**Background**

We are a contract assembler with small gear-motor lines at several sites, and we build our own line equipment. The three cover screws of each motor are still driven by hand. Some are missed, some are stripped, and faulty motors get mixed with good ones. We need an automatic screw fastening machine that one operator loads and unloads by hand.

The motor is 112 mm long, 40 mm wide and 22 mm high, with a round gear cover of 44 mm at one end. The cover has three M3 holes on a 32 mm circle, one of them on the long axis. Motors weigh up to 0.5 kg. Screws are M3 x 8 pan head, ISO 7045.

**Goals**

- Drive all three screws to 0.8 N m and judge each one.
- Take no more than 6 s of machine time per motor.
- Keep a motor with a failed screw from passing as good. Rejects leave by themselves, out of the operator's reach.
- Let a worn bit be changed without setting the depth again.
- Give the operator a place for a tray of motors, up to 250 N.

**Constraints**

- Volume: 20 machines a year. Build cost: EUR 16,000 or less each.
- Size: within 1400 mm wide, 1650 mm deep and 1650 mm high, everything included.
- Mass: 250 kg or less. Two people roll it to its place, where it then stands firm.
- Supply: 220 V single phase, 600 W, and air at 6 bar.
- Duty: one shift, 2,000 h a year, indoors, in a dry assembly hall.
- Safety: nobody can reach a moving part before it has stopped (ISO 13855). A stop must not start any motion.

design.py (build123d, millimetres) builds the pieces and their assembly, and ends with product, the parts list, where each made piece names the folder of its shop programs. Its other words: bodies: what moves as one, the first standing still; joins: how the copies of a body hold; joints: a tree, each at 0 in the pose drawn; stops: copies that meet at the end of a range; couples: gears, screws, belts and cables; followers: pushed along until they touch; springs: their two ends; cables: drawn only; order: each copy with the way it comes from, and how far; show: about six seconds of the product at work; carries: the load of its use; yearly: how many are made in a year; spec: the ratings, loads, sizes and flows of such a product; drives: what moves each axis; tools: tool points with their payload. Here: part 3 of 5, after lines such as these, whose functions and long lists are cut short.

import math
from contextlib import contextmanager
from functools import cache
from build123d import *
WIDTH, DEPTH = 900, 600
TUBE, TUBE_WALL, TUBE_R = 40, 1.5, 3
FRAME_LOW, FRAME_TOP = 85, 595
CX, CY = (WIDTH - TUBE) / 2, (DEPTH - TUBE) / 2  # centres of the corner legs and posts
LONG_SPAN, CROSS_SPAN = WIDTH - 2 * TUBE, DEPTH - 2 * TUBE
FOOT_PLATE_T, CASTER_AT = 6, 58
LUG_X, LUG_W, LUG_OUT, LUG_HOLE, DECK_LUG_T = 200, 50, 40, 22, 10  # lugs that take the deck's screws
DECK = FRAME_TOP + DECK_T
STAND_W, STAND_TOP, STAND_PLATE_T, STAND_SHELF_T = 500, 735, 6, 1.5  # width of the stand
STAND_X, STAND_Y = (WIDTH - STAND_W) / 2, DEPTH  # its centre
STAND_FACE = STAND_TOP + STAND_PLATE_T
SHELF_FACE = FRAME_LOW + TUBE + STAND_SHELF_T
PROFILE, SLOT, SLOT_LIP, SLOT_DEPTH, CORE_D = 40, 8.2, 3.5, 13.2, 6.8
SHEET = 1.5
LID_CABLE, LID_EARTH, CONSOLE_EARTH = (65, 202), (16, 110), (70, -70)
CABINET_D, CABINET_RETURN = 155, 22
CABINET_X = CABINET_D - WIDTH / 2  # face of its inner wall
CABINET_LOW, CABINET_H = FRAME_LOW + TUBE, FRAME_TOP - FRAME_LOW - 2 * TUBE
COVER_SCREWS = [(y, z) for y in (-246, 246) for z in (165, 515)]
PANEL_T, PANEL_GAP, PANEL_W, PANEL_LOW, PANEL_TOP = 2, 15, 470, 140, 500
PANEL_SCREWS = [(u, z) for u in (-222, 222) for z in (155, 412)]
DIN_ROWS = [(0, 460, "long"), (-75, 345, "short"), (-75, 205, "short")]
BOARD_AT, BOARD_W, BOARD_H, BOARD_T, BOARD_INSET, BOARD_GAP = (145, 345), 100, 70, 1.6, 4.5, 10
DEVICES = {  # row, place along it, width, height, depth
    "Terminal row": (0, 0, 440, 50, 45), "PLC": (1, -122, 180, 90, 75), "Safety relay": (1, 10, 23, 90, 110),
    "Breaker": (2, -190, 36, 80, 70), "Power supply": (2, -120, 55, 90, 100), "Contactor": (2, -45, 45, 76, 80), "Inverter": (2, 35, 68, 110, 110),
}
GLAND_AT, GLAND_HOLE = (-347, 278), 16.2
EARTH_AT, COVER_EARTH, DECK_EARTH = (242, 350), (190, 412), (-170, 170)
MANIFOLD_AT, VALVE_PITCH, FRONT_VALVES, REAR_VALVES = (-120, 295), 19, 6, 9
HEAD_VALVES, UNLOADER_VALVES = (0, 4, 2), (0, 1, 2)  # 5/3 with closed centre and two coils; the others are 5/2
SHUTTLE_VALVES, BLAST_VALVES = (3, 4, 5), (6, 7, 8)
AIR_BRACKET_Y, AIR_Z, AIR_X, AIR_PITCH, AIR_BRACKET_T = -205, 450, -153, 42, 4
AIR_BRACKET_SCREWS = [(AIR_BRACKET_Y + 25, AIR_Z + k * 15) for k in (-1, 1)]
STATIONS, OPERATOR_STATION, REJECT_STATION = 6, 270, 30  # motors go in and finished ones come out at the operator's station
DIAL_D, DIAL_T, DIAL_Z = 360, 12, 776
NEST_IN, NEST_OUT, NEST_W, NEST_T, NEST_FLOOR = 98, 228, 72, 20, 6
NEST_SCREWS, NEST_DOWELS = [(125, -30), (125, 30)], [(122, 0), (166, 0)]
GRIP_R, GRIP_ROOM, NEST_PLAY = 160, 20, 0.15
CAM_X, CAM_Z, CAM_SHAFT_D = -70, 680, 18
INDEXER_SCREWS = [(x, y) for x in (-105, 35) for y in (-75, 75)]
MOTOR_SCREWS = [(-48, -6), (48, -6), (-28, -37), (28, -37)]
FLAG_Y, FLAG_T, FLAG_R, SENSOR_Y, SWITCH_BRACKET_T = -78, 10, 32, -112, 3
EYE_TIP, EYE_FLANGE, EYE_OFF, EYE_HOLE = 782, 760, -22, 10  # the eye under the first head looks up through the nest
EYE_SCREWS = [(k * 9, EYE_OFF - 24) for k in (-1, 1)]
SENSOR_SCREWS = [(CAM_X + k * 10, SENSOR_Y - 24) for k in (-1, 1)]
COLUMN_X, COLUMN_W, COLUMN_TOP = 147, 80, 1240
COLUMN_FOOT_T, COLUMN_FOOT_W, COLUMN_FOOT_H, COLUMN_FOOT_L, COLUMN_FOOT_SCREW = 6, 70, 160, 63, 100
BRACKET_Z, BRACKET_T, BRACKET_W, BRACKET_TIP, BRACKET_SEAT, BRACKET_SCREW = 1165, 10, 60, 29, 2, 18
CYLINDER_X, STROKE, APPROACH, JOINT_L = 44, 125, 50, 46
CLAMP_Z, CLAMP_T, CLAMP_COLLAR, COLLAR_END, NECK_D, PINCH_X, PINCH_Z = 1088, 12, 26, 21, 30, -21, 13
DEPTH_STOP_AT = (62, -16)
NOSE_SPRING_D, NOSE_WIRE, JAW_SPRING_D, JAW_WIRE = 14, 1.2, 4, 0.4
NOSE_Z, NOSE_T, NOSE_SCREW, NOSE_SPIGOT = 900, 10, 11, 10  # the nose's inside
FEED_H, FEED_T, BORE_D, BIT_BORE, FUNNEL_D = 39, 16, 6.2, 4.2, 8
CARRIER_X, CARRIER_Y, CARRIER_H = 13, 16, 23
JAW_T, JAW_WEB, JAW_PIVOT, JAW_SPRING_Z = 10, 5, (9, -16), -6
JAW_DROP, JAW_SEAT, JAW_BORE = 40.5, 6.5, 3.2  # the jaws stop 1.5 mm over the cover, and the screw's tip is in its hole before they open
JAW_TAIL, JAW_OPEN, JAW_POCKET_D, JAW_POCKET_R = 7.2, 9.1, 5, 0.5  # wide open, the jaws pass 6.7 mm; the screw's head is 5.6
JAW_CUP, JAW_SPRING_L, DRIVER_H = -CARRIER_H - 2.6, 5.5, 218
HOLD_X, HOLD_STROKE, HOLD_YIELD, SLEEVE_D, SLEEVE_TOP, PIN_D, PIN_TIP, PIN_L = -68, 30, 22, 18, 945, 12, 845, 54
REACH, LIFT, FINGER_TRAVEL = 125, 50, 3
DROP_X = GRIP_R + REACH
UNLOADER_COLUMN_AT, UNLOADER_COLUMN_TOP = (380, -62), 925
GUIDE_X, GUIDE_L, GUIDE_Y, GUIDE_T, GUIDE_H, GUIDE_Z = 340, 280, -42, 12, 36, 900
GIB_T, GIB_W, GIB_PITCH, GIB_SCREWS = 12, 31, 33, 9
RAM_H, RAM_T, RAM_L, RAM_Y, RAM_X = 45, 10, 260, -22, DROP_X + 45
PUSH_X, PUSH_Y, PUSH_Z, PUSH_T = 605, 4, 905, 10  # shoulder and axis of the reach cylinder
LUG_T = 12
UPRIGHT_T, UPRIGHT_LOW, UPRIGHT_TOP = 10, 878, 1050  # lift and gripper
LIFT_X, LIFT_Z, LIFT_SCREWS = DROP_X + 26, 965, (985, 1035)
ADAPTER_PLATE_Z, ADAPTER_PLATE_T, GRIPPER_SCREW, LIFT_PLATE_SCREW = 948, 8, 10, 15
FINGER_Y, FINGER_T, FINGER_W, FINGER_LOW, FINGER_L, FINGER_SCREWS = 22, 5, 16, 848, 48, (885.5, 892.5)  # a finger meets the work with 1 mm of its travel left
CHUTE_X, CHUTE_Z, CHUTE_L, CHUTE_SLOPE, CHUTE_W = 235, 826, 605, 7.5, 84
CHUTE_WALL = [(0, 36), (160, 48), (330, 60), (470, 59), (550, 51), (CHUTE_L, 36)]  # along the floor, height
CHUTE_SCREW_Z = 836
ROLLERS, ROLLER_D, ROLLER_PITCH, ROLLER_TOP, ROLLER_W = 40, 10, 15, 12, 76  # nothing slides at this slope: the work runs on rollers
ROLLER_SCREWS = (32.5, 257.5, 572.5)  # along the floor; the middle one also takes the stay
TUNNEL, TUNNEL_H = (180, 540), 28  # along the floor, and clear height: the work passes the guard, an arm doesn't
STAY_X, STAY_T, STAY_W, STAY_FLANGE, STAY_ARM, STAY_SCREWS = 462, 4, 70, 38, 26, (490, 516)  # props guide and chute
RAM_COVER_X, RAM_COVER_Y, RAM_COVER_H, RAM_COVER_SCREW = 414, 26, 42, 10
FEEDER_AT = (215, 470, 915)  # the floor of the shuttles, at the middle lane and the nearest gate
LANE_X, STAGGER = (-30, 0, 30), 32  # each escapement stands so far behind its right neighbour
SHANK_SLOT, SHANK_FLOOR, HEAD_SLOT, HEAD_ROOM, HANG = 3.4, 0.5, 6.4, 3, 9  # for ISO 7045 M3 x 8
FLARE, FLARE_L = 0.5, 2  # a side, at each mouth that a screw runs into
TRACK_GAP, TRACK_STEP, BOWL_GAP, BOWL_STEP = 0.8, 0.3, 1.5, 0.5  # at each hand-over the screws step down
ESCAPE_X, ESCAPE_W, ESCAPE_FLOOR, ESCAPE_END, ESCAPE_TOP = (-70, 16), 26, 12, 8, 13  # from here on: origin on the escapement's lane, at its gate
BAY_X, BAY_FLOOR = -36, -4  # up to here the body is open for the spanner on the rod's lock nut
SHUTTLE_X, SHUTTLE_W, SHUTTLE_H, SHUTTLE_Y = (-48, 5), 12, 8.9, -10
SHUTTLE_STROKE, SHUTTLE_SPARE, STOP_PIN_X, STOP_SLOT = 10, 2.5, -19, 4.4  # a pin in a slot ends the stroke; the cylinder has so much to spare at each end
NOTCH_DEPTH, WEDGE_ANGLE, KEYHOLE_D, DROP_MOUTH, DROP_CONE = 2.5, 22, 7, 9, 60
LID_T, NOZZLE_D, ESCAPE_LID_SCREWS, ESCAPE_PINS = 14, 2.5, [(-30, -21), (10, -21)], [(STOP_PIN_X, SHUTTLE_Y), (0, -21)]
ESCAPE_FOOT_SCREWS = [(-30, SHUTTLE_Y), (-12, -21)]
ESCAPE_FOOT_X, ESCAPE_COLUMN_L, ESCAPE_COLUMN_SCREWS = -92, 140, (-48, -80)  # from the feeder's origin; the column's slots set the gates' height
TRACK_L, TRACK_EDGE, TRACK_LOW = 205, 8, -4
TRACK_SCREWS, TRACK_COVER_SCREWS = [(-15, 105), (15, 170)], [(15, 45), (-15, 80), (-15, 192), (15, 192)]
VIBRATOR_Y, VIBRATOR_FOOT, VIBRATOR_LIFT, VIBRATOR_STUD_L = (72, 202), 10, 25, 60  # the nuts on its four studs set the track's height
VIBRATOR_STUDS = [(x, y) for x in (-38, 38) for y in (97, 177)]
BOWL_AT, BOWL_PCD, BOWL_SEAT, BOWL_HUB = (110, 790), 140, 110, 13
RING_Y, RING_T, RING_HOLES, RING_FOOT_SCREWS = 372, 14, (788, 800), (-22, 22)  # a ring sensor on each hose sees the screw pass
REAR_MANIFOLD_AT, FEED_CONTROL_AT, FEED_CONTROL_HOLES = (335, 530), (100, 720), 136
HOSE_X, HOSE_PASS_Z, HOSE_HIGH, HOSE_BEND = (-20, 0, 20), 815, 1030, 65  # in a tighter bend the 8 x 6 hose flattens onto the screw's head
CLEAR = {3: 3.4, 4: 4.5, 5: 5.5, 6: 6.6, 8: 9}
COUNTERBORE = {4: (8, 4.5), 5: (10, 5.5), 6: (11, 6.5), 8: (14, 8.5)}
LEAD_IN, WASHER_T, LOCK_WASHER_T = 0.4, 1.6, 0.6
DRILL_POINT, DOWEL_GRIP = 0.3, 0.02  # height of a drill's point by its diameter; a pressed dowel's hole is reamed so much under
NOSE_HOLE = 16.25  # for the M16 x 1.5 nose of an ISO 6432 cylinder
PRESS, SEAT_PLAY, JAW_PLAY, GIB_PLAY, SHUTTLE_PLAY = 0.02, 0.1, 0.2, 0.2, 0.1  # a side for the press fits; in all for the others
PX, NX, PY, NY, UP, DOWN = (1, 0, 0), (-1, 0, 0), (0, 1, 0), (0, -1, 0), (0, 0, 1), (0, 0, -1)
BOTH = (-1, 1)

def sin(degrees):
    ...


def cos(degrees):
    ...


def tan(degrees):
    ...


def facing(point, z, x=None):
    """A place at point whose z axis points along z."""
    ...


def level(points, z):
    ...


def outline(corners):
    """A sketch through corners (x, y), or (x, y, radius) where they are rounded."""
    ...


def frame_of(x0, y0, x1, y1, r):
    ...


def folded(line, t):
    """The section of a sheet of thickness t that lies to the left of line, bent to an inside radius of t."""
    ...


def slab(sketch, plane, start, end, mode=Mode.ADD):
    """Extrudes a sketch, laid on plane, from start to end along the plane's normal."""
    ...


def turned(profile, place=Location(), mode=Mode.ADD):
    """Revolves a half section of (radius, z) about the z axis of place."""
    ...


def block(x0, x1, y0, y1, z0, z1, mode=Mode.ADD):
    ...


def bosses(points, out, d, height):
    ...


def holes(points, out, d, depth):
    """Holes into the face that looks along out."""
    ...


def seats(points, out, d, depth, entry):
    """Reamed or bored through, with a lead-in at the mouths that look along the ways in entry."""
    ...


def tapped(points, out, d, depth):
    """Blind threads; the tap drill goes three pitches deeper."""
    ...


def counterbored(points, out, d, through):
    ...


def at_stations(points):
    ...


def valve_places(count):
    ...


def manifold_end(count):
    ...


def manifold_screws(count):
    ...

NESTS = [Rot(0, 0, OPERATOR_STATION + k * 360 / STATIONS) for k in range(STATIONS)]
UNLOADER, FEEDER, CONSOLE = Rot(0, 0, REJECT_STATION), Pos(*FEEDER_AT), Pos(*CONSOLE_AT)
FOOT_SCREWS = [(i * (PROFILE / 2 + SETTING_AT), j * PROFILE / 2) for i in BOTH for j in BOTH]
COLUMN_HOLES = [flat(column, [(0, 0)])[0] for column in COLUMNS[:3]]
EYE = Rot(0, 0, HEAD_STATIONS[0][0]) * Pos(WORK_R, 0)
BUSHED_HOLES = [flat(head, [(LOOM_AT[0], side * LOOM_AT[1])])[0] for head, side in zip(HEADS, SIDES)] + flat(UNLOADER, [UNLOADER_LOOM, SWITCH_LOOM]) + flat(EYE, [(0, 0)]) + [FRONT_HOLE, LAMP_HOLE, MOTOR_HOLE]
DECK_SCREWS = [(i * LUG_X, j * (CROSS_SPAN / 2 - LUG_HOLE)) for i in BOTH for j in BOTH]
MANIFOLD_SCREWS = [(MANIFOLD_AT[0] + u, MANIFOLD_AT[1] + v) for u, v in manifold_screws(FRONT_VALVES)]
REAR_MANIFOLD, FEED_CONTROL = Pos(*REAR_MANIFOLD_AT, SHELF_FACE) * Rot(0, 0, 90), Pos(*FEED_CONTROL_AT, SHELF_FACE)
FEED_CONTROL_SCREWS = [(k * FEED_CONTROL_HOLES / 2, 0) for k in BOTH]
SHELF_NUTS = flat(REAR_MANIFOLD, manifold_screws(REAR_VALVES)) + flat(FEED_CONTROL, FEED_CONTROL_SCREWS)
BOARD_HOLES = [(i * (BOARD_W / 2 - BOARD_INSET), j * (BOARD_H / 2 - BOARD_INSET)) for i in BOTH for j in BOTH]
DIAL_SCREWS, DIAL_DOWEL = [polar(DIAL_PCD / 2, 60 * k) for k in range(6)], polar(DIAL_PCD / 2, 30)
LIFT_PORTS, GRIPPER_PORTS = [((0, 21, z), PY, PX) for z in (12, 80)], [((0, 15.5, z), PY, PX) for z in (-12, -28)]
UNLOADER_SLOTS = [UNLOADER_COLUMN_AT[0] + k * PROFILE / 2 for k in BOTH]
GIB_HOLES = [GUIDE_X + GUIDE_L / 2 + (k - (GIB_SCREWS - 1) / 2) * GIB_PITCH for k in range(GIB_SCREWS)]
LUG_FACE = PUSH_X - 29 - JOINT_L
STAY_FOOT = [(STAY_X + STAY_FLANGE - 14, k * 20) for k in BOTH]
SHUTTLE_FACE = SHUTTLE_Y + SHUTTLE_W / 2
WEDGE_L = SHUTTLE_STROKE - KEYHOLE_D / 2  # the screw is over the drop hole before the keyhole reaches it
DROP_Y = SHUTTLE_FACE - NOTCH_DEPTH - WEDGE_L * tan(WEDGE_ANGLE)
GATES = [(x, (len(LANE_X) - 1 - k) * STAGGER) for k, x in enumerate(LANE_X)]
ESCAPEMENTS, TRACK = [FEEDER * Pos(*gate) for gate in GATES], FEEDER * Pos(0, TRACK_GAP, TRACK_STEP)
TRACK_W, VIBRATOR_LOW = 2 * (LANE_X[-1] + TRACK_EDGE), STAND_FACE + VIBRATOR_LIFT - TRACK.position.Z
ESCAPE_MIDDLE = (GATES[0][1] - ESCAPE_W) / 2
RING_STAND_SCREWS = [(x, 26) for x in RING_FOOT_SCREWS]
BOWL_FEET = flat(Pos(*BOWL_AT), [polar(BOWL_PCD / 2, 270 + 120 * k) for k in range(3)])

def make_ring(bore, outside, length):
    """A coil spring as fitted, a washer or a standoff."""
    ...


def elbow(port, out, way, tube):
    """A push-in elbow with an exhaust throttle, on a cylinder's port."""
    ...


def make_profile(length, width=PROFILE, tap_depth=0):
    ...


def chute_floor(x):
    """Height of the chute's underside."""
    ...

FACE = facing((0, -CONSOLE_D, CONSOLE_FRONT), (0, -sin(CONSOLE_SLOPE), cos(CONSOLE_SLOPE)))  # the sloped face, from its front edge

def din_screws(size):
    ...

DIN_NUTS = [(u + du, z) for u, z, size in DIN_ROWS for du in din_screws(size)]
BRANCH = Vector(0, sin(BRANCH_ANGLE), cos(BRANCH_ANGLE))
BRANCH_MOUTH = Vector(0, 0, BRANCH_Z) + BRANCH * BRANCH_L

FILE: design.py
def make_jaw():
    """Half of the cup in which the screw hangs; in the carrier's coordinates."""
    tip, cup, r = -JAW_DROP, JAW_CUP, BORE_D / 2
    seat, funnel = tip + JAW_SEAT, cup - (FUNNEL_D - BORE_D) * DRILL_POINT
    with BuildPart() as jaw:
        slab(outline([(0.05, tip), (4.5, tip, 1), (CARRIER_X, cup, 3), (CARRIER_X, -2, 1), (JAW_TAIL, -2), (JAW_WEB + 0.6, JAW_PIVOT[1]), (JAW_WEB, JAW_PIVOT[1] - 4), (JAW_WEB, cup, 2.2), (0.05, cup)]), Plane.XZ, -JAW_T / 2, JAW_T / 2)
        turned([(0, tip), (JAW_BORE / 2, tip), (JAW_BORE / 2, seat - (BORE_D - JAW_BORE) * DRILL_POINT), (r, seat), (r, funnel), (FUNNEL_D / 2, cup), (FUNNEL_D / 2, cup + 3), (0, cup + 3)], mode=Mode.SUBTRACT)
        holes([(JAW_PIVOT[0], JAW_T / 2, JAW_PIVOT[1])], PY, 3.2, JAW_T)
        turned([(0, 0), (JAW_POCKET_D / 2, 0), (JAW_POCKET_D / 2, -JAW_SPRING_L, JAW_POCKET_R), (0, -JAW_SPRING_L)], facing((JAW_WEB, 0, JAW_SPRING_Z), NX), Mode.SUBTRACT)
    return jaw.part


def make_jaw_spring():
    return make_ring(JAW_SPRING_D - 2 * JAW_WIRE, JAW_SPRING_D, JAW_SPRING_L)


def make_hold_sleeve():
    """Pressed into the nose plate from below, so that its flange takes the thrust of the hold-down cylinder on top."""
    r, top = SLEEVE_D / 2, SLEEVE_TOP - NOSE_Z
    with BuildPart() as sleeve:
        turned([(0, -3), (r + 2, -3), (r + 2, 0), (r + PRESS, 0), (r + PRESS, NOSE_T), (r - 0.25, NOSE_T + 1), (r - 0.25, top - 0.5), (r - 0.75, top), (0, top)])
        holes([(0, 0, -3)], DOWN, PIN_D + 1, top - 8)
        holes([(0, 0, top)], UP, 8, 11)
    return sleeve.part


def make_hold_pin():
    with BuildPart() as pin:
        turned([(0, 0), (PIN_D / 2 - 1, 0), (PIN_D / 2, 1), (PIN_D / 2, PIN_L - 1), (PIN_D / 2 - 1, PIN_L), (0, PIN_L)])
        tapped([(0, 0, PIN_L)], UP, 4, 13)
    return pin.part


# ================================================================ unloader, in its own X and Y
def make_unloader_column():
    return make_profile(UNLOADER_COLUMN_TOP - DECK, COLUMN_W)


def make_guide_plate():
    """Origin on the column's face, at the guide's height."""
    with BuildPart() as plate:
        block(GUIDE_X, GUIDE_X + GUIDE_L, 0, GUIDE_T, -GUIDE_H / 2, GUIDE_H / 2)
        counterbored([(x, GUIDE_T, 0) for x in UNLOADER_SLOTS], PY, 6, GUIDE_T)
        holes([(PUSH_X - PUSH_T / 2, GUIDE_T, k * 9) for k in BOTH], PY, CLEAR[5], GUIDE_T)
        holes([(x, GUIDE_T, 0) for x in STAY_SCREWS], PY, 6, GUIDE_T)
        for side in BOTH:
            tapped([(x, GUIDE_T / 2, side * GUIDE_H / 2) for x in GIB_HOLES], (0, 0, side), 5, 10)
    return plate.part


def make_gib():
    """Origin in the middle of its rear edge; the same piece lies above and below the ram."""
    y, half = RAM_Y - GUIDE_Y, (RAM_T + GIB_PLAY) / 2
    with BuildPart() as gib:
        block(-GUIDE_L / 2, GUIDE_L / 2, 0, GIB_W, -GIB_T, 0)
        block(-GUIDE_L / 2, GUIDE_L / 2, y - half, y + half, (GUIDE_H - RAM_H) / 2 - 0.05, 0, Mode.SUBTRACT)
        holes([(x - GUIDE_X - GUIDE_L / 2, GUIDE_T / 2, 0) for x in GIB_HOLES], UP, CLEAR[5], GIB_T)
    return gib.part


def make_ram():
    with BuildPart() as ram:
        block(RAM_X, RAM_X + RAM_L, -RAM_T / 2, RAM_T / 2, -RAM_H / 2, RAM_H / 2)
        tapped([(RAM_X, 0, k * 12) for k in BOTH], NX, 5, 12)
        counterbored([(LUG_FACE - LUG_T / 2, -RAM_T / 2, k * 8) for k in BOTH], NY, 4, RAM_T)
    return ram.part


def make_ram_lug():
    """Origin on the face that takes the floating joint, on the ram's side; z along the ram."""
    out = PUSH_Y - RAM_Y - RAM_T / 2
    with BuildPart() as lug:
        slab(outline([(0, -14), (out + 9, -14, 4), (out + 9, 14, 4), (0, 14)]), Plane.XY, -LUG_T, 0)
        holes([(out, PUSH_Z - GUIDE_Z, 0)], UP, 6, LUG_T)
        tapped([(0, k * 8, -LUG_T / 2) for k in BOTH], NX, 4, 8.5)
    return lug.part


def make_push_bracket():
    """Carries the reach cylinder and the ram's cover; origin on the guide plate, z along the ram."""
    out, end, a = PUSH_Y - GUIDE_Y - GUIDE_T, RAM_COVER_Y - GUIDE_Y - GUIDE_T, GUIDE_H / 2 - 0.5
    with BuildPart() as bracket:
        slab(outline([(0, -a), (end, -a, 3), (end, a, 3), (0, a)]), Plane.XY, -PUSH_T, 0)
        holes([(out, PUSH_Z - GUIDE_Z, 0)], UP, NOSE_HOLE, PUSH_T)
        tapped([(0, k * 9, -PUSH_T / 2) for k in BOTH], NX, 5, 10)
        tapped([(end, k * RAM_COVER_SCREW, -PUSH_T / 2) for k in BOTH], PX, 4, 8)
    return bracket.part


def make_ram_cover():
    """Outside the guard it shuts in the ram's end, its lug and the cylinder's rod."""
    a, near, far = RAM_COVER_H / 2, GUIDE_Y + GIB_W + 0.5, RAM_COVER_Y + SHEET
    with BuildPart() as cover:
        slab(folded([(near, -a), (far, -a), (far, a), (near, a)], SHEET), Plane.YZ, RAM_COVER_X, PUSH_X)
        holes([(PUSH_X - PUSH_T / 2, far, k * RAM_COVER_SCREW) for k in BOTH], PY, CLEAR[4], SHEET)
    return cover.part


def make_stay():
    """Stands on the deck outside the guard: the chute lies on its top flange, and its arm holds the guide."""
    a, t, tip, edge, half = STAY_W / 2, STAY_T, STAY_X + STAY_FLANGE, GUIDE_Y - 2 * STAY_T, GUIDE_H / 2 - 2
    with BuildPart() as stay:
        slab(folded([(tip, chute_floor(tip)), (STAY_X, chute_floor(STAY_X)), (STAY_X, DECK), (tip, DECK)], t), Plane.XZ, -a, a)
        arm = [(-a, DECK + 20), (-a, chute_floor(STAY_X) - 20), (edge, chute_floor(STAY_X) - 20, 5), (edge, GUIDE_Z + half), (edge - STAY_ARM, GUIDE_Z + half, 5), (edge - STAY_ARM, DECK + 90, 20)]
        slab(outline(arm), Plane.YZ, STAY_X, STAY_X + t)
        slab(folded([(STAY_SCREWS[1] + 12, GUIDE_Y), (STAY_X, GUIDE_Y), (STAY_X, edge - 2)], t), Plane.XY, GUIDE_Z - half, GUIDE_Z + half)
        holes(level(STAY_FOOT, DECK + t), UP, CLEAR[6], t)
        holes([(CHUTE * Pos(ROLLER_SCREWS[1], 0)).position], Plane(CHUTE).z_dir, CLEAR[5], t)
        with BuildSketch(Plane.XZ.offset(-GUIDE_Y)):
            with Locations(*[(x, GUIDE_Z) for x in STAY_SCREWS]):
                SlotCenterToCenter(4, CLEAR[6], rotation=90)
        extrude(amount=t, mode=Mode.SUBTRACT)
    return stay.part


def make_upright():
    """On the ram's end; x is the unloader's Y, y the height."""
    with BuildPart() as upright:
        slab(frame_of(-32, UPRIGHT_LOW, 22, UPRIGHT_TOP, 4), Plane.XY, -UPRIGHT_T, 0)
        counterbored([(RAM_Y, GUIDE_Z + k * 12, -UPRIGHT_T) for k in BOTH], DOWN, 5, UPRIGHT_T)
        holes([(0, z, 0) for z in LIFT_SCREWS], UP, 4, UPRIGHT_T)
    return upright.part


def make_lift_body():
    """Twin-rod cylinder; origin in the middle of its lower end."""
    with BuildPart() as body:
        slab(frame_of(-9, -21, 9, 21, 2), Plane.XY, 0, 95)
        holes([(0, k * 10, 0) for k in BOTH], DOWN, 6.06, 84)
        holes([(-9, 0, z - LIFT_Z) for z in LIFT_SCREWS], NX, CLEAR[4], 18)
        for port in LIFT_PORTS:
            elbow(*port, 4)
    return body.part


def make_lift_rods():
    with BuildPart() as rods:
        slab(frame_of(-8, -20, 8, 20, 2), Plane.XY, -9, -1)
        bosses([(0, k * 10, -1) for k in BOTH], UP, 6, 85)
        holes([(0, k * LIFT_PLATE_SCREW, -9) for k in BOTH], DOWN, 4, 8)
    return rods.part


def make_gripper_plate():
    """Origin on the gripper's axis."""
    x = LIFT_X - DROP_X
    with BuildPart() as plate:
        slab(frame_of(-13, -21, x + 8, 21, 3), Plane.XY, 0, ADAPTER_PLATE_T)
        holes([(0, k * GRIPPER_SCREW, ADAPTER_PLATE_T) for k in BOTH] + [(x, k * LIFT_PLATE_SCREW, ADAPTER_PLATE_T) for k in BOTH], UP, CLEAR[4], ADAPTER_PLATE_T)
    return plate.part


def make_gripper_body():
    """Hangs from z = 0."""
    with BuildPart() as body:
        slab(frame_of(-12, -15.5, 12, 15.5, 2), Plane.XY, -41, 0)
        block(-7, 7, -26, 26, -50, -41)
        block(-5.03, 5.03, -26, 26, -48.03, -42.97, Mode.SUBTRACT)  # T-slot of the jaws
        block(-4.03, 4.03, -26, 26, -50, -48, Mode.SUBTRACT)
        holes([(0, k * GRIPPER_SCREW, 0) for k in BOTH], UP, 4, 9)
        for port in GRIPPER_PORTS:
            elbow(*port, 4)
    return body.part


def make_gripper_jaw():
    """With its piston, which lies beside the other jaw's."""
    with BuildPart() as jaw:
        block(-5, 5, 11, FINGER_Y, -48, -43)
        block(0.5, 5, -5, 11, -48, -43)
        block(-4, 4, FINGER_Y - 8, FINGER_Y, -66, -48)
        holes([(0, FINGER_Y, z - ADAPTER_PLATE_Z) for z in FINGER_SCREWS], PY, 3, 8)
    return jaw.part


def make_finger():
    with BuildPart() as finger:
        slab(frame_of(-FINGER_W / 2, FINGER_LOW, FINGER_W / 2, FINGER_LOW + FINGER_L + 1, 3), Plane.XY, 0, FINGER_T)
        holes([(0, z, FINGER_T) for z in FINGER_SCREWS], UP, CLEAR[3], FINGER_T)
    return finger.part


CHUTE = Pos(CHUTE_X, 0, CHUTE_Z) * Rot(0, CHUTE_SLOPE, 0)


def make_chute():
    """Its floor lies along x. The screws in the near wall are reached through the far one."""
    a = CHUTE_W / 2
    screws = [(CHUTE.inverse() * Pos(x, 0, CHUTE_SCREW_Z)).position for x in UNLOADER_SLOTS]
    crest = [(x, z, 300 if 0 < x < CHUTE_L else 6) for x, z in CHUTE_WALL]
    with BuildPart() as chute:
        slab(folded([(-a, 66), (-a, 0), (a, 0), (a, 66)], SHEET), Plane.YZ, 0, CHUTE_L)
        slab(outline([(CHUTE_L, -1), (0, -1), *crest]), Plane.XZ, -a - 1, a + 1, Mode.INTERSECT)
        holes([(p.X, -a, p.Z) for p in screws], NY, CLEAR[6], SHEET)
        holes([(p.X, a, p.Z) for p in screws], PY, 12, SHEET)
        holes([(x, 0, SHEET) for x in ROLLER_SCREWS], UP, CLEAR[4], SHEET)
    return chute.part


def make_chute_roof():
    """Welded between the chute's walls"""
    with BuildPart() as roof:
        slab(frame_of(TUNNEL[0], SHEET - CHUTE_W / 2, TUNNEL[1], CHUTE_W / 2 - SHEET, 2), Plane.XY, 0, SHEET)
    return roof.part


def make_roller_track():
    """Lies on the chute's floor; its rollers turn on their pins, and are drawn fixed"""
    a, axles = ROLLER_W / 2, [ROLLER_D + k * ROLLER_PITCH for k in range(ROLLERS)]
    with BuildPart() as track:
        for y in (4 - a, 0, a - 4):
            block(3, CHUTE_L - 3, y - 4, y + 4, 0, ROLLER_TOP - 2)
        bosses([(x, 6 - a, ROLLER_TOP - ROLLER_D / 2) for x in axles], PY, ROLLER_D, ROLLER_W - 12)
        holes([(x, 0, 0) for x in ROLLER_SCREWS], DOWN, 4, 8)
    return track.part


# ================================================================ feeder
def lane_outline(width, mouth, end, x=0):
    """A slot along y whose mouth is flared; the screws run from mouth down to end."""
    half = [(width / 2 + FLARE, mouth), (width / 2, mouth - FLARE_L), (width / 2, end)]
    return outline([(x - u, y) for u, y in half] + [(x + u, y) for u, y in half[::-1]])


def make_escapement_body():
    """The heads slide on its top, through the gate and onto the shuttle; the drop hole lies in line with the lane."""
    (x0, x1), half = ESCAPE_X, (SHUTTLE_W + SHUTTLE_PLAY) / 2
    with BuildPart() as body:
        block(x0, x1, -ESCAPE_W, 0, -ESCAPE_FLOOR, ESCAPE_TOP)
        block(x0 + ESCAPE_END, x1, -ESCAPE_W, 0, HANG, ESCAPE_TOP, Mode.SUBTRACT)
        block(x0 + ESCAPE_END, BAY_X, -ESCAPE_W, 0, BAY_FLOOR, HANG, Mode.SUBTRACT)
        block(BAY_X, x1, SHUTTLE_Y - half, SHUTTLE_Y + half, 0, HANG, Mode.SUBTRACT)
        slab(lane_outline(SHANK_SLOT, 0, SHUTTLE_Y), Plane.XY, SHANK_FLOOR, HANG, Mode.SUBTRACT)
        holes([(0, DROP_Y, 0)], UP, BORE_D, ESCAPE_FLOOR)
        turned([(0, 0), (DROP_MOUTH / 2, 0), (0, -DROP_MOUTH / 2 / tan(DROP_CONE / 2))], Pos(0, DROP_Y), Mode.SUBTRACT)  # a steep funnel: a leaning screw finds no rim to stand on
        holes([(0, DROP_Y, -ESCAPE_FLOOR)], DOWN, 10, 6.5)
        holes([(0, DROP_Y, -ESCAPE_FLOOR)], DOWN, 9, 8.5)
        holes([(x0, SHUTTLE_Y, SHUTTLE_H / 2)], NX, 8, ESCAPE_END)
        holes(level(ESCAPE_PINS, HANG), UP, 4 - DOWEL_GRIP, HANG + ESCAPE_FLOOR)
        tapped(level(ESCAPE_LID_SCREWS, HANG), UP, 4, 8)
        tapped(level(ESCAPE_FOOT_SCREWS, -ESCAPE_FLOOR), DOWN, 5, 7.5)
    return body.part


def stop_slot():
    """As long as the stroke and the 4 mm pin."""
    with BuildSketch() as slot:
        with Locations((STOP_PIN_X - SHUTTLE_STROKE / 2, SHUTTLE_Y)):
            SlotOverall(SHUTTLE_STROKE + 4, STOP_SLOT)
    return slot.sketch


def make_shuttle(stock=0):
    """Its notch takes one shank, and its top carries the head. On the stroke the wedge beside the notch goes between that shank and the next,
    the slanting slot leads the screw away from the queue, and it falls through the keyhole. stock: left on the sliding faces for grinding."""
    (x0, x1), half = SHUTTLE_X, SHUTTLE_W / 2 + stock
    notch, keyhole = Vector(0, SHUTTLE_FACE - NOTCH_DEPTH), Vector(-SHUTTLE_STROKE, DROP_Y)
    with BuildPart() as shuttle:
        with BuildSketch(Plane.XY.offset(-stock)):
            add(frame_of(x0, SHUTTLE_Y - half, x1, SHUTTLE_Y + half, 1))
            SlotCenterPoint((0, SHUTTLE_FACE), notch, SHANK_SLOT, mode=Mode.SUBTRACT)
            SlotCenterPoint((notch + Vector(-WEDGE_L, DROP_Y)) / 2, notch, SHANK_SLOT, mode=Mode.SUBTRACT)
            with Locations(keyhole):
                Circle(KEYHOLE_D / 2, mode=Mode.SUBTRACT)
            add(stop_slot(), mode=Mode.SUBTRACT)
        extrude(amount=SHUTTLE_H + 2 * stock)
        tapped([(x0, SHUTTLE_Y, SHUTTLE_H / 2)], NX, 4, 11)
    return shuttle.part


def make_escapement_lid():
    """Its channel keeps the head in line while the shuttle moves under it; its nozzle blows the screw down the hose."""
    with BuildPart() as lid:
        block(BAY_X, ESCAPE_X[1], -ESCAPE_W, 0, 0, LID_T)
        slab(lane_outline(HEAD_SLOT, 0, DROP_Y), Plane.XY, 0, HEAD_ROOM, Mode.SUBTRACT)
        holes([(0, DROP_Y, 0)], DOWN, HEAD_SLOT, HEAD_ROOM)
        holes([(0, DROP_Y, LID_T)], UP, 8, 6.5)
        holes([(0, DROP_Y, LID_T)], UP, 7, 8.5)
        holes([(0, DROP_Y, LID_T)], UP, NOZZLE_D, LID_T)
        holes(level(ESCAPE_LID_SCREWS, LID_T), UP, CLEAR[4], LID_T)
        seats(level(ESCAPE_PINS, LID_T), UP, 4.1, LID_T, [DOWN])
    return lid.part


def make_escapement_foot():
    """A short, wide angle that carries the three escapements, from the feeder's origin."""
    t, top = COLUMN_FOOT_T, -ESCAPE_FLOOR
    with BuildPart() as foot:
        slab(folded([(LANE_X[-1] + ESCAPE_X[1], top), (ESCAPE_FOOT_X, top), (ESCAPE_FOOT_X, ESCAPE_COLUMN_SCREWS[1] - 12)], t), Plane.XZ, -GATES[0][1] - t, ESCAPE_W + t)
        for x, y in GATES:
            holes([(x, y + DROP_Y, top)], UP, 18, t)
            holes([(x + u, y + v, top) for u, v in ESCAPE_FOOT_SCREWS], UP, 6, t)
        holes([(ESCAPE_FOOT_X, ESCAPE_MIDDLE + k * PROFILE / 2, z) for k in BOTH for z in ESCAPE_COLUMN_SCREWS], NX, CLEAR[6], t)
    return foot.part


def make_escapement_column():
    return make_profile(ESCAPE_COLUMN_L, COLUMN_W, tap_depth=18)


def make_ring_bracket():
    """Carries the three ring sensors; origin on the floor under the middle hose."""
    t = COLUMN_FOOT_T
    with BuildPart() as bracket:
        slab(folded([(0, HOSE_PASS_Z - 8), (0, STAND_FACE), (38, STAND_FACE)], t), Plane.YZ, LANE_X[0] - 12, LANE_X[-1] + 12)
        holes([(x, 0, z) for x in LANE_X for z in RING_HOLES], NY, 4, t)
        holes(level(RING_STAND_SCREWS, STAND_FACE + t), UP, CLEAR[6], t)
    return bracket.part


def make_ring_sensor():
    with BuildPart() as sensor:
        slab(frame_of(-9, RING_HOLES[0] - 8, 9, HOSE_PASS_Z + 10, 3), Plane.XZ, 0, RING_T)
        holes([(0, 0, HOSE_PASS_Z)], PY, 10, RING_T)
        holes([(0, 0, z) for z in RING_HOLES], PY, CLEAR[4], RING_T)
    return sensor.part


def track_outline(short=0):
    """Each lane ends at its own gate."""
    a, steps = TRACK_W / 2, []
    for (x, y), (_, behind) in zip(GATES[1:], GATES):
        steps += [(x - TRACK_EDGE, behind + short, 7.5), (x - TRACK_EDGE, y + short)]
    return outline([(-a, TRACK_L - short), (-a, GATES[0][1] + short), *steps, (a, short), (a, TRACK_L - short)])


def make_track():
    """Three lanes in which the screws hang by their heads."""
    top = HANG + HEAD_ROOM
    with BuildPart() as track:
        slab(track_outline(), Plane.XY, TRACK_LOW, top)
        for x, y in GATES:
            slab(lane_outline(HEAD_SLOT, TRACK_L, y, x), Plane.XY, HANG, top, Mode.SUBTRACT)
            slab(lane_outline(SHANK_SLOT, TRACK_L, y, x), Plane.XY, SHANK_FLOOR, top, Mode.SUBTRACT)
        counterbored(level(TRACK_SCREWS, top), UP, 4, top - TRACK_LOW)
        tapped(level(TRACK_COVER_SCREWS, top), UP, 4, 9)
    return track.part

def make_track_cover():
    """Keeps the heads from riding over each other."""
    with BuildPart() as cover:
        slab(track_outline(1), Plane.XY, 0, SHEET)
        holes(level(TRACK_COVER_SCREWS, SHEET), UP, CLEAR[4], SHEET)
        with BuildSketch():  # sight slots, too narrow for a head
            with Locations(*[(x, sum(VIBRATOR_Y) / 2) for x in LANE_X]):
                SlotOverall(100, 3, rotation=90)
        extrude(amount=SHEET, mode=Mode.SUBTRACT)
    return cover.part


def make_linear_vibrator():
    (y0, y1), low = VIBRATOR_Y, VIBRATOR_LOW
    with BuildPart() as vibrator:
        slab(frame_of(-48, y0 + 12, 48, y1 - 12, 5), Plane.XY, low, low + VIBRATOR_FOOT)
        block(-24, 24, y0, y1, low, low + 55)
        for y in (y0 + 15, y1 - 10):  # leaf springs; they lean toward the bowl, and so throw the screws toward the gates
            slab(outline([(y - 14, low + 55), (y - 12, low + 55), (y + 6, TRACK_LOW - 20), (y + 4, TRACK_LOW - 20)]), Plane.YZ, -20, 20)
        block(-18, 18, y0 + 40, y1 - 40, low + 55, low + 100)  # coil
        block(-22, 22, y0, y1, TRACK_LOW - 20, TRACK_LOW)
        holes(level(VIBRATOR_STUDS, low + VIBRATOR_FOOT), UP, 10, VIBRATOR_FOOT)
        holes(level(TRACK_SCREWS, TRACK_LOW), UP, 4, 11)
    return vibrator.part


def make_bowl_drive():
    """Stands on three rubber feet."""
    feet = [(x - BOWL_AT[0], y - BOWL_AT[1], 0) for x, y in BOWL_FEET]
    with BuildPart() as drive:
        turned([(0, 15), (92, 15), (92, 100, 8), (60, 104), (60, BOWL_SEAT), (0, BOWL_SEAT)])
        bosses(feet, UP, 30, 16)
        holes(feet, DOWN, 6, 10)
        holes([(0, 0, BOWL_SEAT)], UP, 8, 16)
    return drive.part


def make_bowl():
    """The outlet runs to the three lanes; the climbing track is drawn as steps"""
    hang, x = TRACK.position.Z + HANG + BOWL_STEP - STAND_FACE, FEEDER_AT[0] - BOWL_AT[0]
    end = TRACK.position.Y + TRACK_L + BOWL_GAP - BOWL_AT[1]
    with BuildPart() as bowl:
        turned([(CLEAR[8] / 2, BOWL_SEAT), (74, BOWL_SEAT), (120, hang - 12), (120, hang + 18), (118, hang + 18), (118, hang), (104, hang), (104, hang - 18), (90, hang - 18), (90, hang - 36), (76, hang - 36), (72, BOWL_SEAT + 3), (10, BOWL_SEAT + BOWL_HUB), (CLEAR[8] / 2, BOWL_SEAT + BOWL_HUB)])
        block(x - TRACK_W / 2, x + TRACK_W / 2, end, -20, hang - 12, hang + 3)
        block(x - TRACK_W / 2 + 2, x + TRACK_W / 2 - 2, end, -20, hang, hang + 18, Mode.SUBTRACT)
        for lane in LANE_X:
            block(x + lane - SHANK_SLOT / 2, x + lane + SHANK_SLOT / 2, end, -40, hang - 8.5, hang, Mode.SUBTRACT)
    return bowl.part


def make_feeder_controller():
    a = FEED_CONTROL_HOLES / 2
    with BuildPart() as controller:
        slab(frame_of(-a - 8, -35, a + 8, 35, 3), Plane.XY, 0, 2)
        slab(frame_of(10 - a, -35, a - 10, 35, 3), Plane.XY, 2, 110)
        bosses([(k * 25, 35, 70) for k in BOTH], PY, 18, 14)
        holes(level(FEED_CONTROL_SCREWS, 2), UP, CLEAR[4], 2)
    return controller.part


# ================================================================ putting it together: places, bodies, joins and order
PLACES, BODIES, JOINS, ORDER = {}, {"frame": []}, [], []
JOINTS, DRIVES, STOPS, FOLLOWERS, COUPLES, SPRINGS, TOOLS = [], [], [], [], [], [], []
BENCHES = [ORDER]
WORLD = Location()


def point(frame, p):
    return [round(v, 3) for v in (frame * Pos(*p)).position]


def heading(frame, way):
    return [round(v, 5) for v in (frame * Pos(*way)).position - frame.position]


def copy(piece, place, body="frame"):
    PLACES.setdefault(piece, []).append(place)
    name = f"{piece}-{len(PLACES[piece])}"
    BODIES.setdefault(body, []).append(name)
    return name


def put(names, frame, way, travel=60, **how):
    """A step of the order; way is where the pieces come from, or a list of moves from their place outward."""
    route = {"path": [heading(frame, move) for move in way]} if isinstance(way, list) else {"from": heading(frame, way), "travel": travel}
    BENCHES[-1].append({"put": names, **route, **how})


def fit(piece, frame, place, way, travel=60, body="frame"):
    name = copy(piece, frame * place, body)
    put([name], frame, way, travel)
    return name


def unit(parts, frame, way, travel=60):
    """The parts of one bought unit: (piece, place, body)."""
    names = [copy(piece, frame * place, body) for piece, place, body in parts]
    put(names, frame, way, travel)
    return names


def row(piece, frame, points, out, body="frame", travel=45, way=None):
    """Screws, nuts or pins on a face that looks along out."""
    names = [copy(piece, frame * facing(p, out), body) for p in points]
    put(names, frame, way or out, travel)
    return names


def hammer_nuts(frame, points, out, along, piece="Hammer nut"):
    names = []
    for p in points:
        names.append(copy(piece, frame * facing(p, out, Vector(along).cross(Vector(out)) if piece == "Hammer nut" else along)))
        put(names[-1:], frame, out, 12, turn={"at": point(frame, p), "axis": heading(frame, out), "angle": 90})
    return names


def join(kind, name, *others):
    JOINS.extend([name, other, kind] for other in others)


def pressed(piece, into, frame, points, out, body="frame", kind="press", travel=25, way=None):
    names = row(piece, frame, points, out, body, travel, way)
    join(kind, into, *names)
    return names


@contextmanager
def bench(name, frame, way, travel=60):
    """What is put inside is built aside, and goes in as one."""
    BENCHES.append([])
    yield
    steps = BENCHES.pop()
    BENCHES[-1].append({"group": name, "steps": steps})
    put(["@" + name], frame, way, travel)


def joint(name, kind, on, moves, frame, at, axis, **more):
    JOINTS.append({"name": name, "type": kind, "on": on, "moves": moves, "at": point(frame, at), "axis": heading(frame, axis), **more})


def drive(name, fixed, moving, rated, peak, speed, brake=False):
    DRIVES.append({"joint": name, "by": [fixed, moving], "rated": rated, "peak": peak, "speed": speed, "brake": brake})


def placed(piece, shape):
    return [place * shape for place in PLACES[piece]]


CABINET = Pos(CABINET_X, 0, 0)
PANEL = facing((CABINET_X - PANEL_GAP - PANEL_T, 0, 0), NX, NY)
COVER = facing((-WIDTH / 2 - SHEET, 0, 0), PX, PY)
FRONT_MANIFOLD = facing((CABINET_X, *MANIFOLD_AT), PX, PY)
AIR_UNIT = Pos(AIR_X, AIR_BRACKET_Y - 20, AIR_Z)
CONSOLE_STUDS = [CONSOLE * Pos(*CONSOLE_EARTH), CONSOLE * FACE * facing((*LID_EARTH, 0), DOWN)]
REJECT_NEST, REJECT_ARC = NESTS[3], REACH / sin(CHUTE_SLOPE)  # the nest that comes to the unloader next
REJECT_SAG = REJECT_ARC * (1 - cos(CHUTE_SLOPE))
MAINS_PLUG, AIR_PLUG = (GLAND_AT[0], 520), (-470, -60)


def weld_base():
    """MAG welded in a jig, then painted as one."""
    low, high, half = FRAME_LOW + TUBE / 2, FRAME_TOP - TUBE / 2, TUBE / 2
    legs, longs, crosses = {}, {}, {}
    for j in BOTH:
        legs[-1, j] = fit("Leg", WORLD, facing((-CX, j * CY, FRAME_LOW), UP, PX), UP)
        if j > 0:
            join("weld", legs[-1, j], crosses[-1, low], crosses[-1, high])
        for z in (low, high):
            longs[j, z] = fit("Long rail", WORLD, facing((half - CX, j * CY, z), PX, DOWN), (0, j, 0))
        legs[1, j] = fit("Leg", WORLD, facing((CX, j * CY, FRAME_LOW), UP, NX), PX)
        legs[0, j] = fit("Middle leg", WORLD, facing((0, j * CY, CABINET_LOW), UP, (0, -j, 0)), (0, j, 0))
        for z in (low, high):
            join("weld", longs[j, z], legs[-1, j], legs[0, j], legs[1, j])
            if j < 0:
                for i in (-1, 0, 1):
                    crosses[i, z] = fit("Cross rail", WORLD, facing((i * CX, half - CY, z), PY, DOWN), PY)
                    join("weld", crosses[i, z], legs[i, j] if i else longs[j, z])
            else:
                join("weld", crosses[0, z], longs[j, z])
                join("weld", crosses[1, z], legs[1, j])
    x0, y0, top = STAND_X - STAND_W / 2 + half, STAND_Y - CY, STAND_TOP - half
    stand, rails = {}, {}
    for j, y in enumerate((y0, STAND_Y + CY)):
        for i, x in enumerate((x0, CX)):
            stand[i, j] = fit("Stand leg", WORLD, facing((x, y, FRAME_LOW), UP, NX if i else PX), PY)
            if j:
                join("weld", stand[i, j], rails[i, low], rails[i, top])
        for z in (low, top):
            rails["across", j, z] = fit("Stand rail", WORLD, facing((x0 + half, y, z), PX, DOWN), PY)
            join("weld", rails["across", j, z], stand[0, j], stand[1, j])
            for i, x in enumerate((x0, CX) if not j else ()):
                rails[i, z] = fit("Cross rail", WORLD, facing((x, y0 + half, z), PY, DOWN), PY)
                join("weld", rails[i, z], stand[i, 0])
        if not j:
            join("weld", stand[0, 0], longs[1, low], longs[1, high])
            join("weld", stand[1, 0], legs[1, 1])
            shelf = fit("Stand shelf", WORLD, Pos(0, 0, SHELF_FACE), PY, 600)
    join("weld", shelf, rails[0, low], rails[1, low], rails["across", 0, low], rails["across", 1, low])
    join("weld", fit("Stand top", WORLD, Pos(0, 0, STAND_FACE), UP), rails[0, top], rails[1, top], rails["across", 0, top], rails["across", 1, top])
    corners = [(-CX, -CY, 0, longs[-1, low], crosses[-1, low]), (CX, -CY, 90, longs[-1, low], crosses[1, low]), (CX, CY, 180, longs[1, low], crosses[1, low]), (-CX, CY, 270, longs[1, low], crosses[-1, low])]
    corners += [(CX, STAND_Y + CY, 180, rails["across", 1, low], rails[1, low]), (x0, STAND_Y + CY, 270, rails["across", 1, low], rails[0, low])]
    plates = [Pos(x, y, FRAME_LOW) * Rot(0, 0, turn) for x, y, turn, *_ in corners]
    for place, (_, _, _, *tubes) in zip(plates, corners):
        join("weld", fit("Foot plate", WORLD, place, DOWN), *tubes)
    for i in BOTH:
        for j in BOTH:
            join("weld", fit("Deck lug", WORLD, Pos(i * LUG_X, j * CROSS_SPAN / 2, FRAME_TOP) * Rot(0, 0, 90 + 90 * j), UP), longs[j, high])
    with bench("cabinet shell", WORLD, NX, 200):
        body = fit("Cabinet body", CABINET, Pos(), UP)
        ends = [fit("Cabinet end", CABINET, Pos(0, 0, z), way) for z, way in ((CABINET_LOW, DOWN), (CABINET_LOW + CABINET_H - SHEET, UP))]
        join("weld", body, *ends)
    join("weld", body, legs[-1, -1], legs[-1, 1])
    for k, place in enumerate(plates):
        under = place * Pos(0, 0, -FOOT_PLATE_T)
        with bench(f"foot {k + 1}", WORLD, DOWN, 45):
            fit("Levelling foot", place, Pos(0, 0, -FRAME_LOW), DOWN)
            row("Nut M12", under, [(0, 0, 0)], DOWN, way=UP, travel=50)
        trail = under * Pos(CASTER_AT, CASTER_AT) * Rot(0, 0, -60 if k % 2 == 0 else 150)  # six casters of 100 kg; the front pair carries most, about 52 kg each
        unit([("Caster fork", Pos(), "frame"), ("Caster wheel", Pos(), "frame")], trail, DOWN, 25)  # they hang clear of the floor; swivel and axle are drawn fixed
        row("Nut M12", place, [(CASTER_AT, CASTER_AT, 0)], UP, way=[(0, 0, 16), (60, 60, 0)])
    pressed("Clinch nut M4", shelf, WORLD, level(SHELF_NUTS, SHELF_FACE - STAND_SHELF_T), DOWN)
    return body


def earth_stud(sheet, frame):
    """frame lies on the sheet's outer face, with z pointing in."""
    pressed("Earth stud", sheet, frame, [(0, 0, 0)], UP, way=DOWN)
    row("Lock washer M5", frame, [(0, 0, SHEET)], UP)
    row("Nut M5", frame, [(0, 0, SHEET + LOCK_WASHER_T)], UP)


def fit_cabinet(body):
    pressed("Clinch nut M4", body, CABINET, [(-SHEET, y, z) for y, z in MANIFOLD_SCREWS + AIR_BRACKET_SCREWS], NX)
    pressed("Clinch nut M4", body, CABINET, [(SHEET - CABINET_D, y, z) for y, z in COVER_SCREWS], PX)
    pressed("Standoff M4x15", body, CABINET, [(0, -u, z) for u, z in PANEL_SCREWS], NX, way=PX)
    earth_stud(body, CABINET * facing((0, *EARTH_AT), NX))
    join("snap", fit("Entry strip", CABINET, Pos(), PX, 20), body)
    row("Cable gland", WORLD, [(GLAND_AT[0], CROSS_SPAN / 2, GLAND_AT[1])], PY, travel=15)
    row("Thin nut M16", WORLD, [(GLAND_AT[0], CROSS_SPAN / 2 - SHEET, GLAND_AT[1])], NY, way=[(0, -40, 0), (-200, 0, 0)])
    with bench("panel", PANEL, UP, 180):
        plate = fit("Mounting plate", PANEL, Pos(), UP)
        pressed("Clinch nut M4", plate, PANEL, level(DIN_NUTS, -PANEL_T), DOWN)
        rails = []
        for u, z, size in DIN_ROWS:
            rails.append(fit(f"DIN rail {size}", PANEL, Pos(u, z), UP))
            row("Button screw M4x6", PANEL, [(u + du, z, 1) for du in din_screws(size)], UP)
        for name, (k, u, *_) in DEVICES.items():
            join("clamp", fit(name, PANEL, Pos(u, DIN_ROWS[k][1]), PX, 480), rails[k])
        board = PANEL * Pos(*BOARD_AT, BOARD_GAP - PANEL_T)
        pressed("Standoff M3x10", plate, board, level(BOARD_HOLES, -BOARD_GAP), UP, way=DOWN)
        fit("Relay board", board, Pos(), UP)
        row("Cap screw M3x6", board, level(BOARD_HOLES, BOARD_T), UP)
    row("Cap screw M4x10", PANEL, level(PANEL_SCREWS, 0), UP)
    with bench("cover", WORLD, NX):
        earth_stud(fit("Cabinet cover", COVER, Pos(), UP), COVER * Pos(*COVER_EARTH))
    row("Button screw M4x8", WORLD, [(-WIDTH / 2 - SHEET, y, z) for y, z in COVER_SCREWS], NX)
    fit("Mains plug", WORLD, Pos(*MAINS_PLUG) * Rot(0, 0, 180), UP)


def fit_air():
    for name, frame, count, double in (("Valve", FRONT_MANIFOLD, FRONT_VALVES, HEAD_VALVES), ("Rear", REAR_MANIFOLD, REAR_VALVES, UNLOADER_VALVES)):
        second = [(f"{name} second coil", Pos(valve_places(count)[k], 0), "frame") for k in double]
        manifold, *_ = unit([(f"{name} manifold", Pos(), "frame"), (f"{name} coils", Pos(), "frame"), *second], frame, UP)
        row("Cap screw M4x20", frame, level(manifold_screws(count), 16), UP)
    pressed("Port plug", manifold, REAR_MANIFOLD, [(valve_places(REAR_VALVES)[k], -8, 56) for k in BLAST_VALVES], UP)
    pressed("Gallery plug", manifold, REAR_MANIFOLD, [(manifold_end(REAR_VALVES) + 18, 0, 8)], PX)
    with bench("air unit", WORLD, [(5, 0, 0), (0, -200, 0)]):
        fit("Air bracket", CABINET, Pos(), UP)
        modules = [(piece, Pos(k * AIR_PITCH, 0), "frame") for k, piece in enumerate(("Air regulator", "Lubricator", "Dump valve"))]
        unit([*modules, ("Pressure gauge", facing((0, -20, 0), NY), "frame")], AIR_UNIT, NY)
        row("Cap screw M5x12", AIR_UNIT, [(k * AIR_PITCH, 20 + AIR_BRACKET_T, 0) for k in range(3)], PY)
    row("Cap screw M4x8", CABINET, [(AIR_BRACKET_T, y, z) for y, z in AIR_BRACKET_SCREWS], PX)
    fit("Air plug", WORLD, facing((*AIR_PLUG, 8), NX), NX)


def fit_dial():
    with bench("deck", WORLD, UP, 200):
        deck = fit("Deck", WORLD, Pos(0, 0, DECK), UP)
        pressed("Cable bush", deck, WORLD, level(BUSHED_HOLES, DECK), UP)
        pressed("Large cable bush", deck, WORLD, level(COLUMN_HOLES, FRAME_TOP), DOWN)
        row("Lock washer M5", WORLD, [(*DECK_EARTH, FRAME_TOP)], DOWN)
        row("Cap screw M5x12", WORLD, [(*DECK_EARTH, FRAME_TOP - LOCK_WASHER_T)], DOWN)
    row("Cap screw M8x16", WORLD, level(DECK_SCREWS, DECK - COUNTERBORE[8][1]), UP)
    _, output, cam = unit([("Indexer housing", Pos(), "frame"), ("Indexer output", Pos(), "dial"), ("Indexer cam", Pos(), "cam shaft")], WORLD, UP, 200)
    row("Cap screw M8x25", WORLD, level(INDEXER_SCREWS, DECK + 14), UP)
    flange = Pos(CAM_X, 65, CAM_Z)
    motor, sleeve = unit([("Gear motor", Pos(), "frame"), ("Gear motor sleeve", Pos(), "cam shaft")], flange, [(0, 90, 0), (0, 0, 200)])
    row("Cap screw M6x16", flange, [(x, 8, z) for x, z in MOTOR_SCREWS], PY, travel=150)
    flag = facing((CAM_X, FLAG_Y, CAM_Z), NY, PX)
    fit("Dwell flag", flag, Pos(), UP, 30, "cam shaft")
    row("Set screw M5x8", flag, [(CAM_SHAFT_D / 2 + 8, 0, FLAG_T / 2)], PX, "cam shaft", 15)
    fit("Switch bracket", WORLD, Pos(), UP)
    row("Cap screw M5x12", WORLD, level(SENSOR_SCREWS, DECK + SWITCH_BRACKET_T), UP)
    z = CAM_Z + FLAG_R - 7
    row("Thin nut M12", WORLD, [(CAM_X, SENSOR_Y, z)], PY, way=UP)
    row("Proximity switch", WORLD, [(CAM_X, FLAG_Y - FLAG_T - 2, z)], NY)
    row("Thin nut M12", WORLD, [(CAM_X, SENSOR_Y - SWITCH_BRACKET_T, z)], NY)
    with bench("eye", WORLD, UP):
        fit("Eye bracket", EYE, Pos(), UP)
        row("Thin nut M12", EYE, [(0, 0, EYE_FLANGE + SWITCH_BRACKET_T)], UP)
        row("Part eye", EYE, [(0, 0, EYE_TIP)], DOWN, travel=70)
        row("Thin nut M12", EYE, [(0, 0, EYE_FLANGE)], DOWN)
    row("Cap screw M5x12", EYE, level(EYE_SCREWS, DECK + SWITCH_BRACKET_T), UP)
    pressed("Dowel 6x16", output, WORLD, [(*DIAL_DOWEL, DIAL_Z - 8)], UP, "dial")
    dial = fit("Dial", WORLD, Pos(0, 0, DIAL_Z), UP, 60, "dial")
    top = DIAL_Z + DIAL_T
    row("Cap screw M8x25", WORLD, level(DIAL_SCREWS, top), UP, "dial")
    pressed("Dowel 6x16", dial, WORLD, level(at_stations(NEST_DOWELS), top - 11), UP, "dial")
    nests = [copy("Nest", station * Pos(0, 0, top), "dial") for station in NESTS]
    put(nests, WORLD, UP)
    row("Cap screw M4x25", WORLD, level(at_stations(NEST_SCREWS), top + NEST_T - COUNTERBORE[4][1]), UP, "dial")
    joint("dial", "hinge", "frame", "dial", WORLD, (0, 0, DIAL_Z), DOWN)
    joint("cam shaft", "hinge", "frame", "cam shaft", WORLD, (CAM_X, 0, CAM_Z), PY)
    COUPLES.append({"follows": "cam shaft", "drive": "dial", "ratio": STATIONS, "between": [cam, output], "unit": True})
    drive("dial", motor, sleeve, 33, 60, 60, brake=True)  # 120 W at 1400 rpm through 30:1 and the cam; the motor's spring brake stops it within 0.09 s
    for station, nest in zip(NESTS, nests):
        if station is not REJECT_NEST:
            join("rests", fit("Workpiece", station, Pos(0, 0, top + NEST_FLOOR), UP, body="dial"), nest)
    fit("Workpiece", REJECT_NEST, Pos(0, 0, top + NEST_FLOOR), UP, body="reject")
    joint("reject", "turn-slide", "dial", "reject", REJECT_NEST, (GRIP_R, 0, top + NEST_FLOOR - REJECT_ARC), UP, about=heading(REJECT_NEST, PY), range={"slide": [0, LIFT + REJECT_SAG], "turn": [0, CHUTE_SLOPE]}, comes_out=True)


def stand_column(piece, frame):
    fit(piece, frame, Pos(), UP)
    for turn in (0, 180):
        face = frame * Rot(0, 0, turn) * Pos(PROFILE / 2, 0)
        hammer_nuts(face, [(0, k * PROFILE / 2, COLUMN_FOOT_SCREW) for k in BOTH], PX, UP)
        fit("Column foot", face, Pos(), PX)
        row("Cap screw M6x16", face, [(COLUMN_FOOT_T, k * PROFILE / 2, COLUMN_FOOT_SCREW) for k in BOTH], PX)


def bolt_column(frame, aside=0, across=0):
    for side in BOTH:
        places, way = [p for p in FOOT_SCREWS if p[0] * side > 0], [(0, 0, 25), (side * aside, across, 0)]
        row("Washer M8", frame, level(places, COLUMN_FOOT_T), UP, travel=10, way=way)
        row("Cap screw M8x20", frame, level(places, COLUMN_FOOT_T + WASHER_T), UP, travel=25, way=way)


REEDS = (32, STROKE + 23)
CORD_TOP = CLAMP_Z + DRIVER_H + 45
CORD_CREST = ((52, 24, CORD_TOP + 52), (0.98, 0.17, 0))  # place and direction of the driver's cord at its tie


def fit_pen_cylinder(frame, body, reed_turn=0):
    """The cylinder with its nut, and the floating joint with its lock nut; frame is its shoulder."""
    parts = [("Pen cylinder", Pos(), "frame"), ("Pen cylinder rod", Pos(), body)] + [("Reed switch", Pos(0, 0, z) * Rot(0, 0, reed_turn), "frame") for z in REEDS]
    cylinder, rod, *_ = unit(parts, frame, UP, 60)
    row("Thin nut M16", frame, [(0, 0, -BRACKET_T)], DOWN, travel=32)
    row("Thin nut M6", frame, [(0, 0, -26)], DOWN, body, 15)
    fit("Floating joint", frame, Pos(0, 0, -29 - JOINT_L), DOWN, 15, body)
    return cylinder, rod


def head_cylinder(head):
    return head * facing((CYLINDER_X, 0, BRACKET_Z + BRACKET_T), UP, NY)


def hold_cylinder(head, side):
    return head * facing((HOLD_X, 0, SLEEVE_TOP), UP, (side, 0, 0))


def build_nose(n, head, side):
    nose, hold, base = f"nose {n}", f"hold-down {n}", head * Pos(0, 0, NOSE_Z)
    plate = fit("Nose plate", base, Pos(), UP, body=nose)
    join("press", fit("Hold-down sleeve", base, Pos(HOLD_X, 0), DOWN, body=nose), plate)
    carrier = fit("Jaw carrier", base, Pos(), DOWN, body=nose)
    feed = fit("Feed block", base, Pos(0, 0, NOSE_T), UP, body=nose)
    join("press", fit("Bit bush", base, Pos(0, 0, NOSE_T + FEED_H), UP, 20, nose), feed)
    row("Cap screw M4x40", base, [(0, k * NOSE_SCREW, -CARRIER_H) for k in BOTH], DOWN, nose)
    row("Feed fitting", base * Pos(0, 0, NOSE_T), [BRANCH_MOUTH], BRANCH, nose, 15)
    for letter, turn in (("a", 0), ("b", 180)):
        half, jaw_body = base * Rot(0, 0, turn), f"jaw {n}{letter}"
        spring = row("Jaw spring", half, [(JAW_WEB, 0, JAW_SPRING_Z)], PX, nose, 15)[0]
        jaw = fit("Jaw", half, Pos(), PX, 20, jaw_body)
        pressed("Dowel 3x30", carrier, half, [(JAW_PIVOT[0], -15, JAW_PIVOT[1])], PY, nose, travel=35)
        joint(jaw_body, "hinge", nose, jaw_body, half, (JAW_PIVOT[0], 0, JAW_PIVOT[1]), NY, range=[0, JAW_OPEN])  # opened by the head of a screw, which isn't drawn
        STOPS.extend({"joint": jaw_body, "at": at, "between": [jaw, carrier]} for at in (0, JAW_OPEN))
        SPRINGS.append({"copy": spring, "from": [nose, point(half, (JAW_WEB, 0, JAW_SPRING_Z))], "to": [jaw_body, point(half, (JAW_WEB + JAW_SPRING_L, 0, JAW_SPRING_Z))]})
    cylinder, rod = unit([("Hold-down cylinder", Pos(), nose), ("Hold-down rod", Pos(0, 0, -HOLD_STROKE), hold)], hold_cylinder(head, side), UP, 70)
    fit("Hold-down pin", head, Pos(HOLD_X, 0, PIN_TIP), DOWN, 20, hold)
    row("Depth stop", head, [(*DEPTH_STOP_AT, CLAMP_Z - STROKE + APPROACH - 0.5)], UP, nose, 15)
    row("Thin nut M6", base, [(*DEPTH_STOP_AT, NOSE_T)], UP, nose, 110)  # the stop stands backed off; screwed up, it shortens the stroke
    joint(hold, "slide", nose, hold, head, (HOLD_X, 0, SLEEVE_TOP), UP, range=[0, HOLD_STROKE])
    drive(hold, cylinder, rod, 16, 39, 150)  # pushes at 2 bar, with half the nose's 31 N; pulls at 6
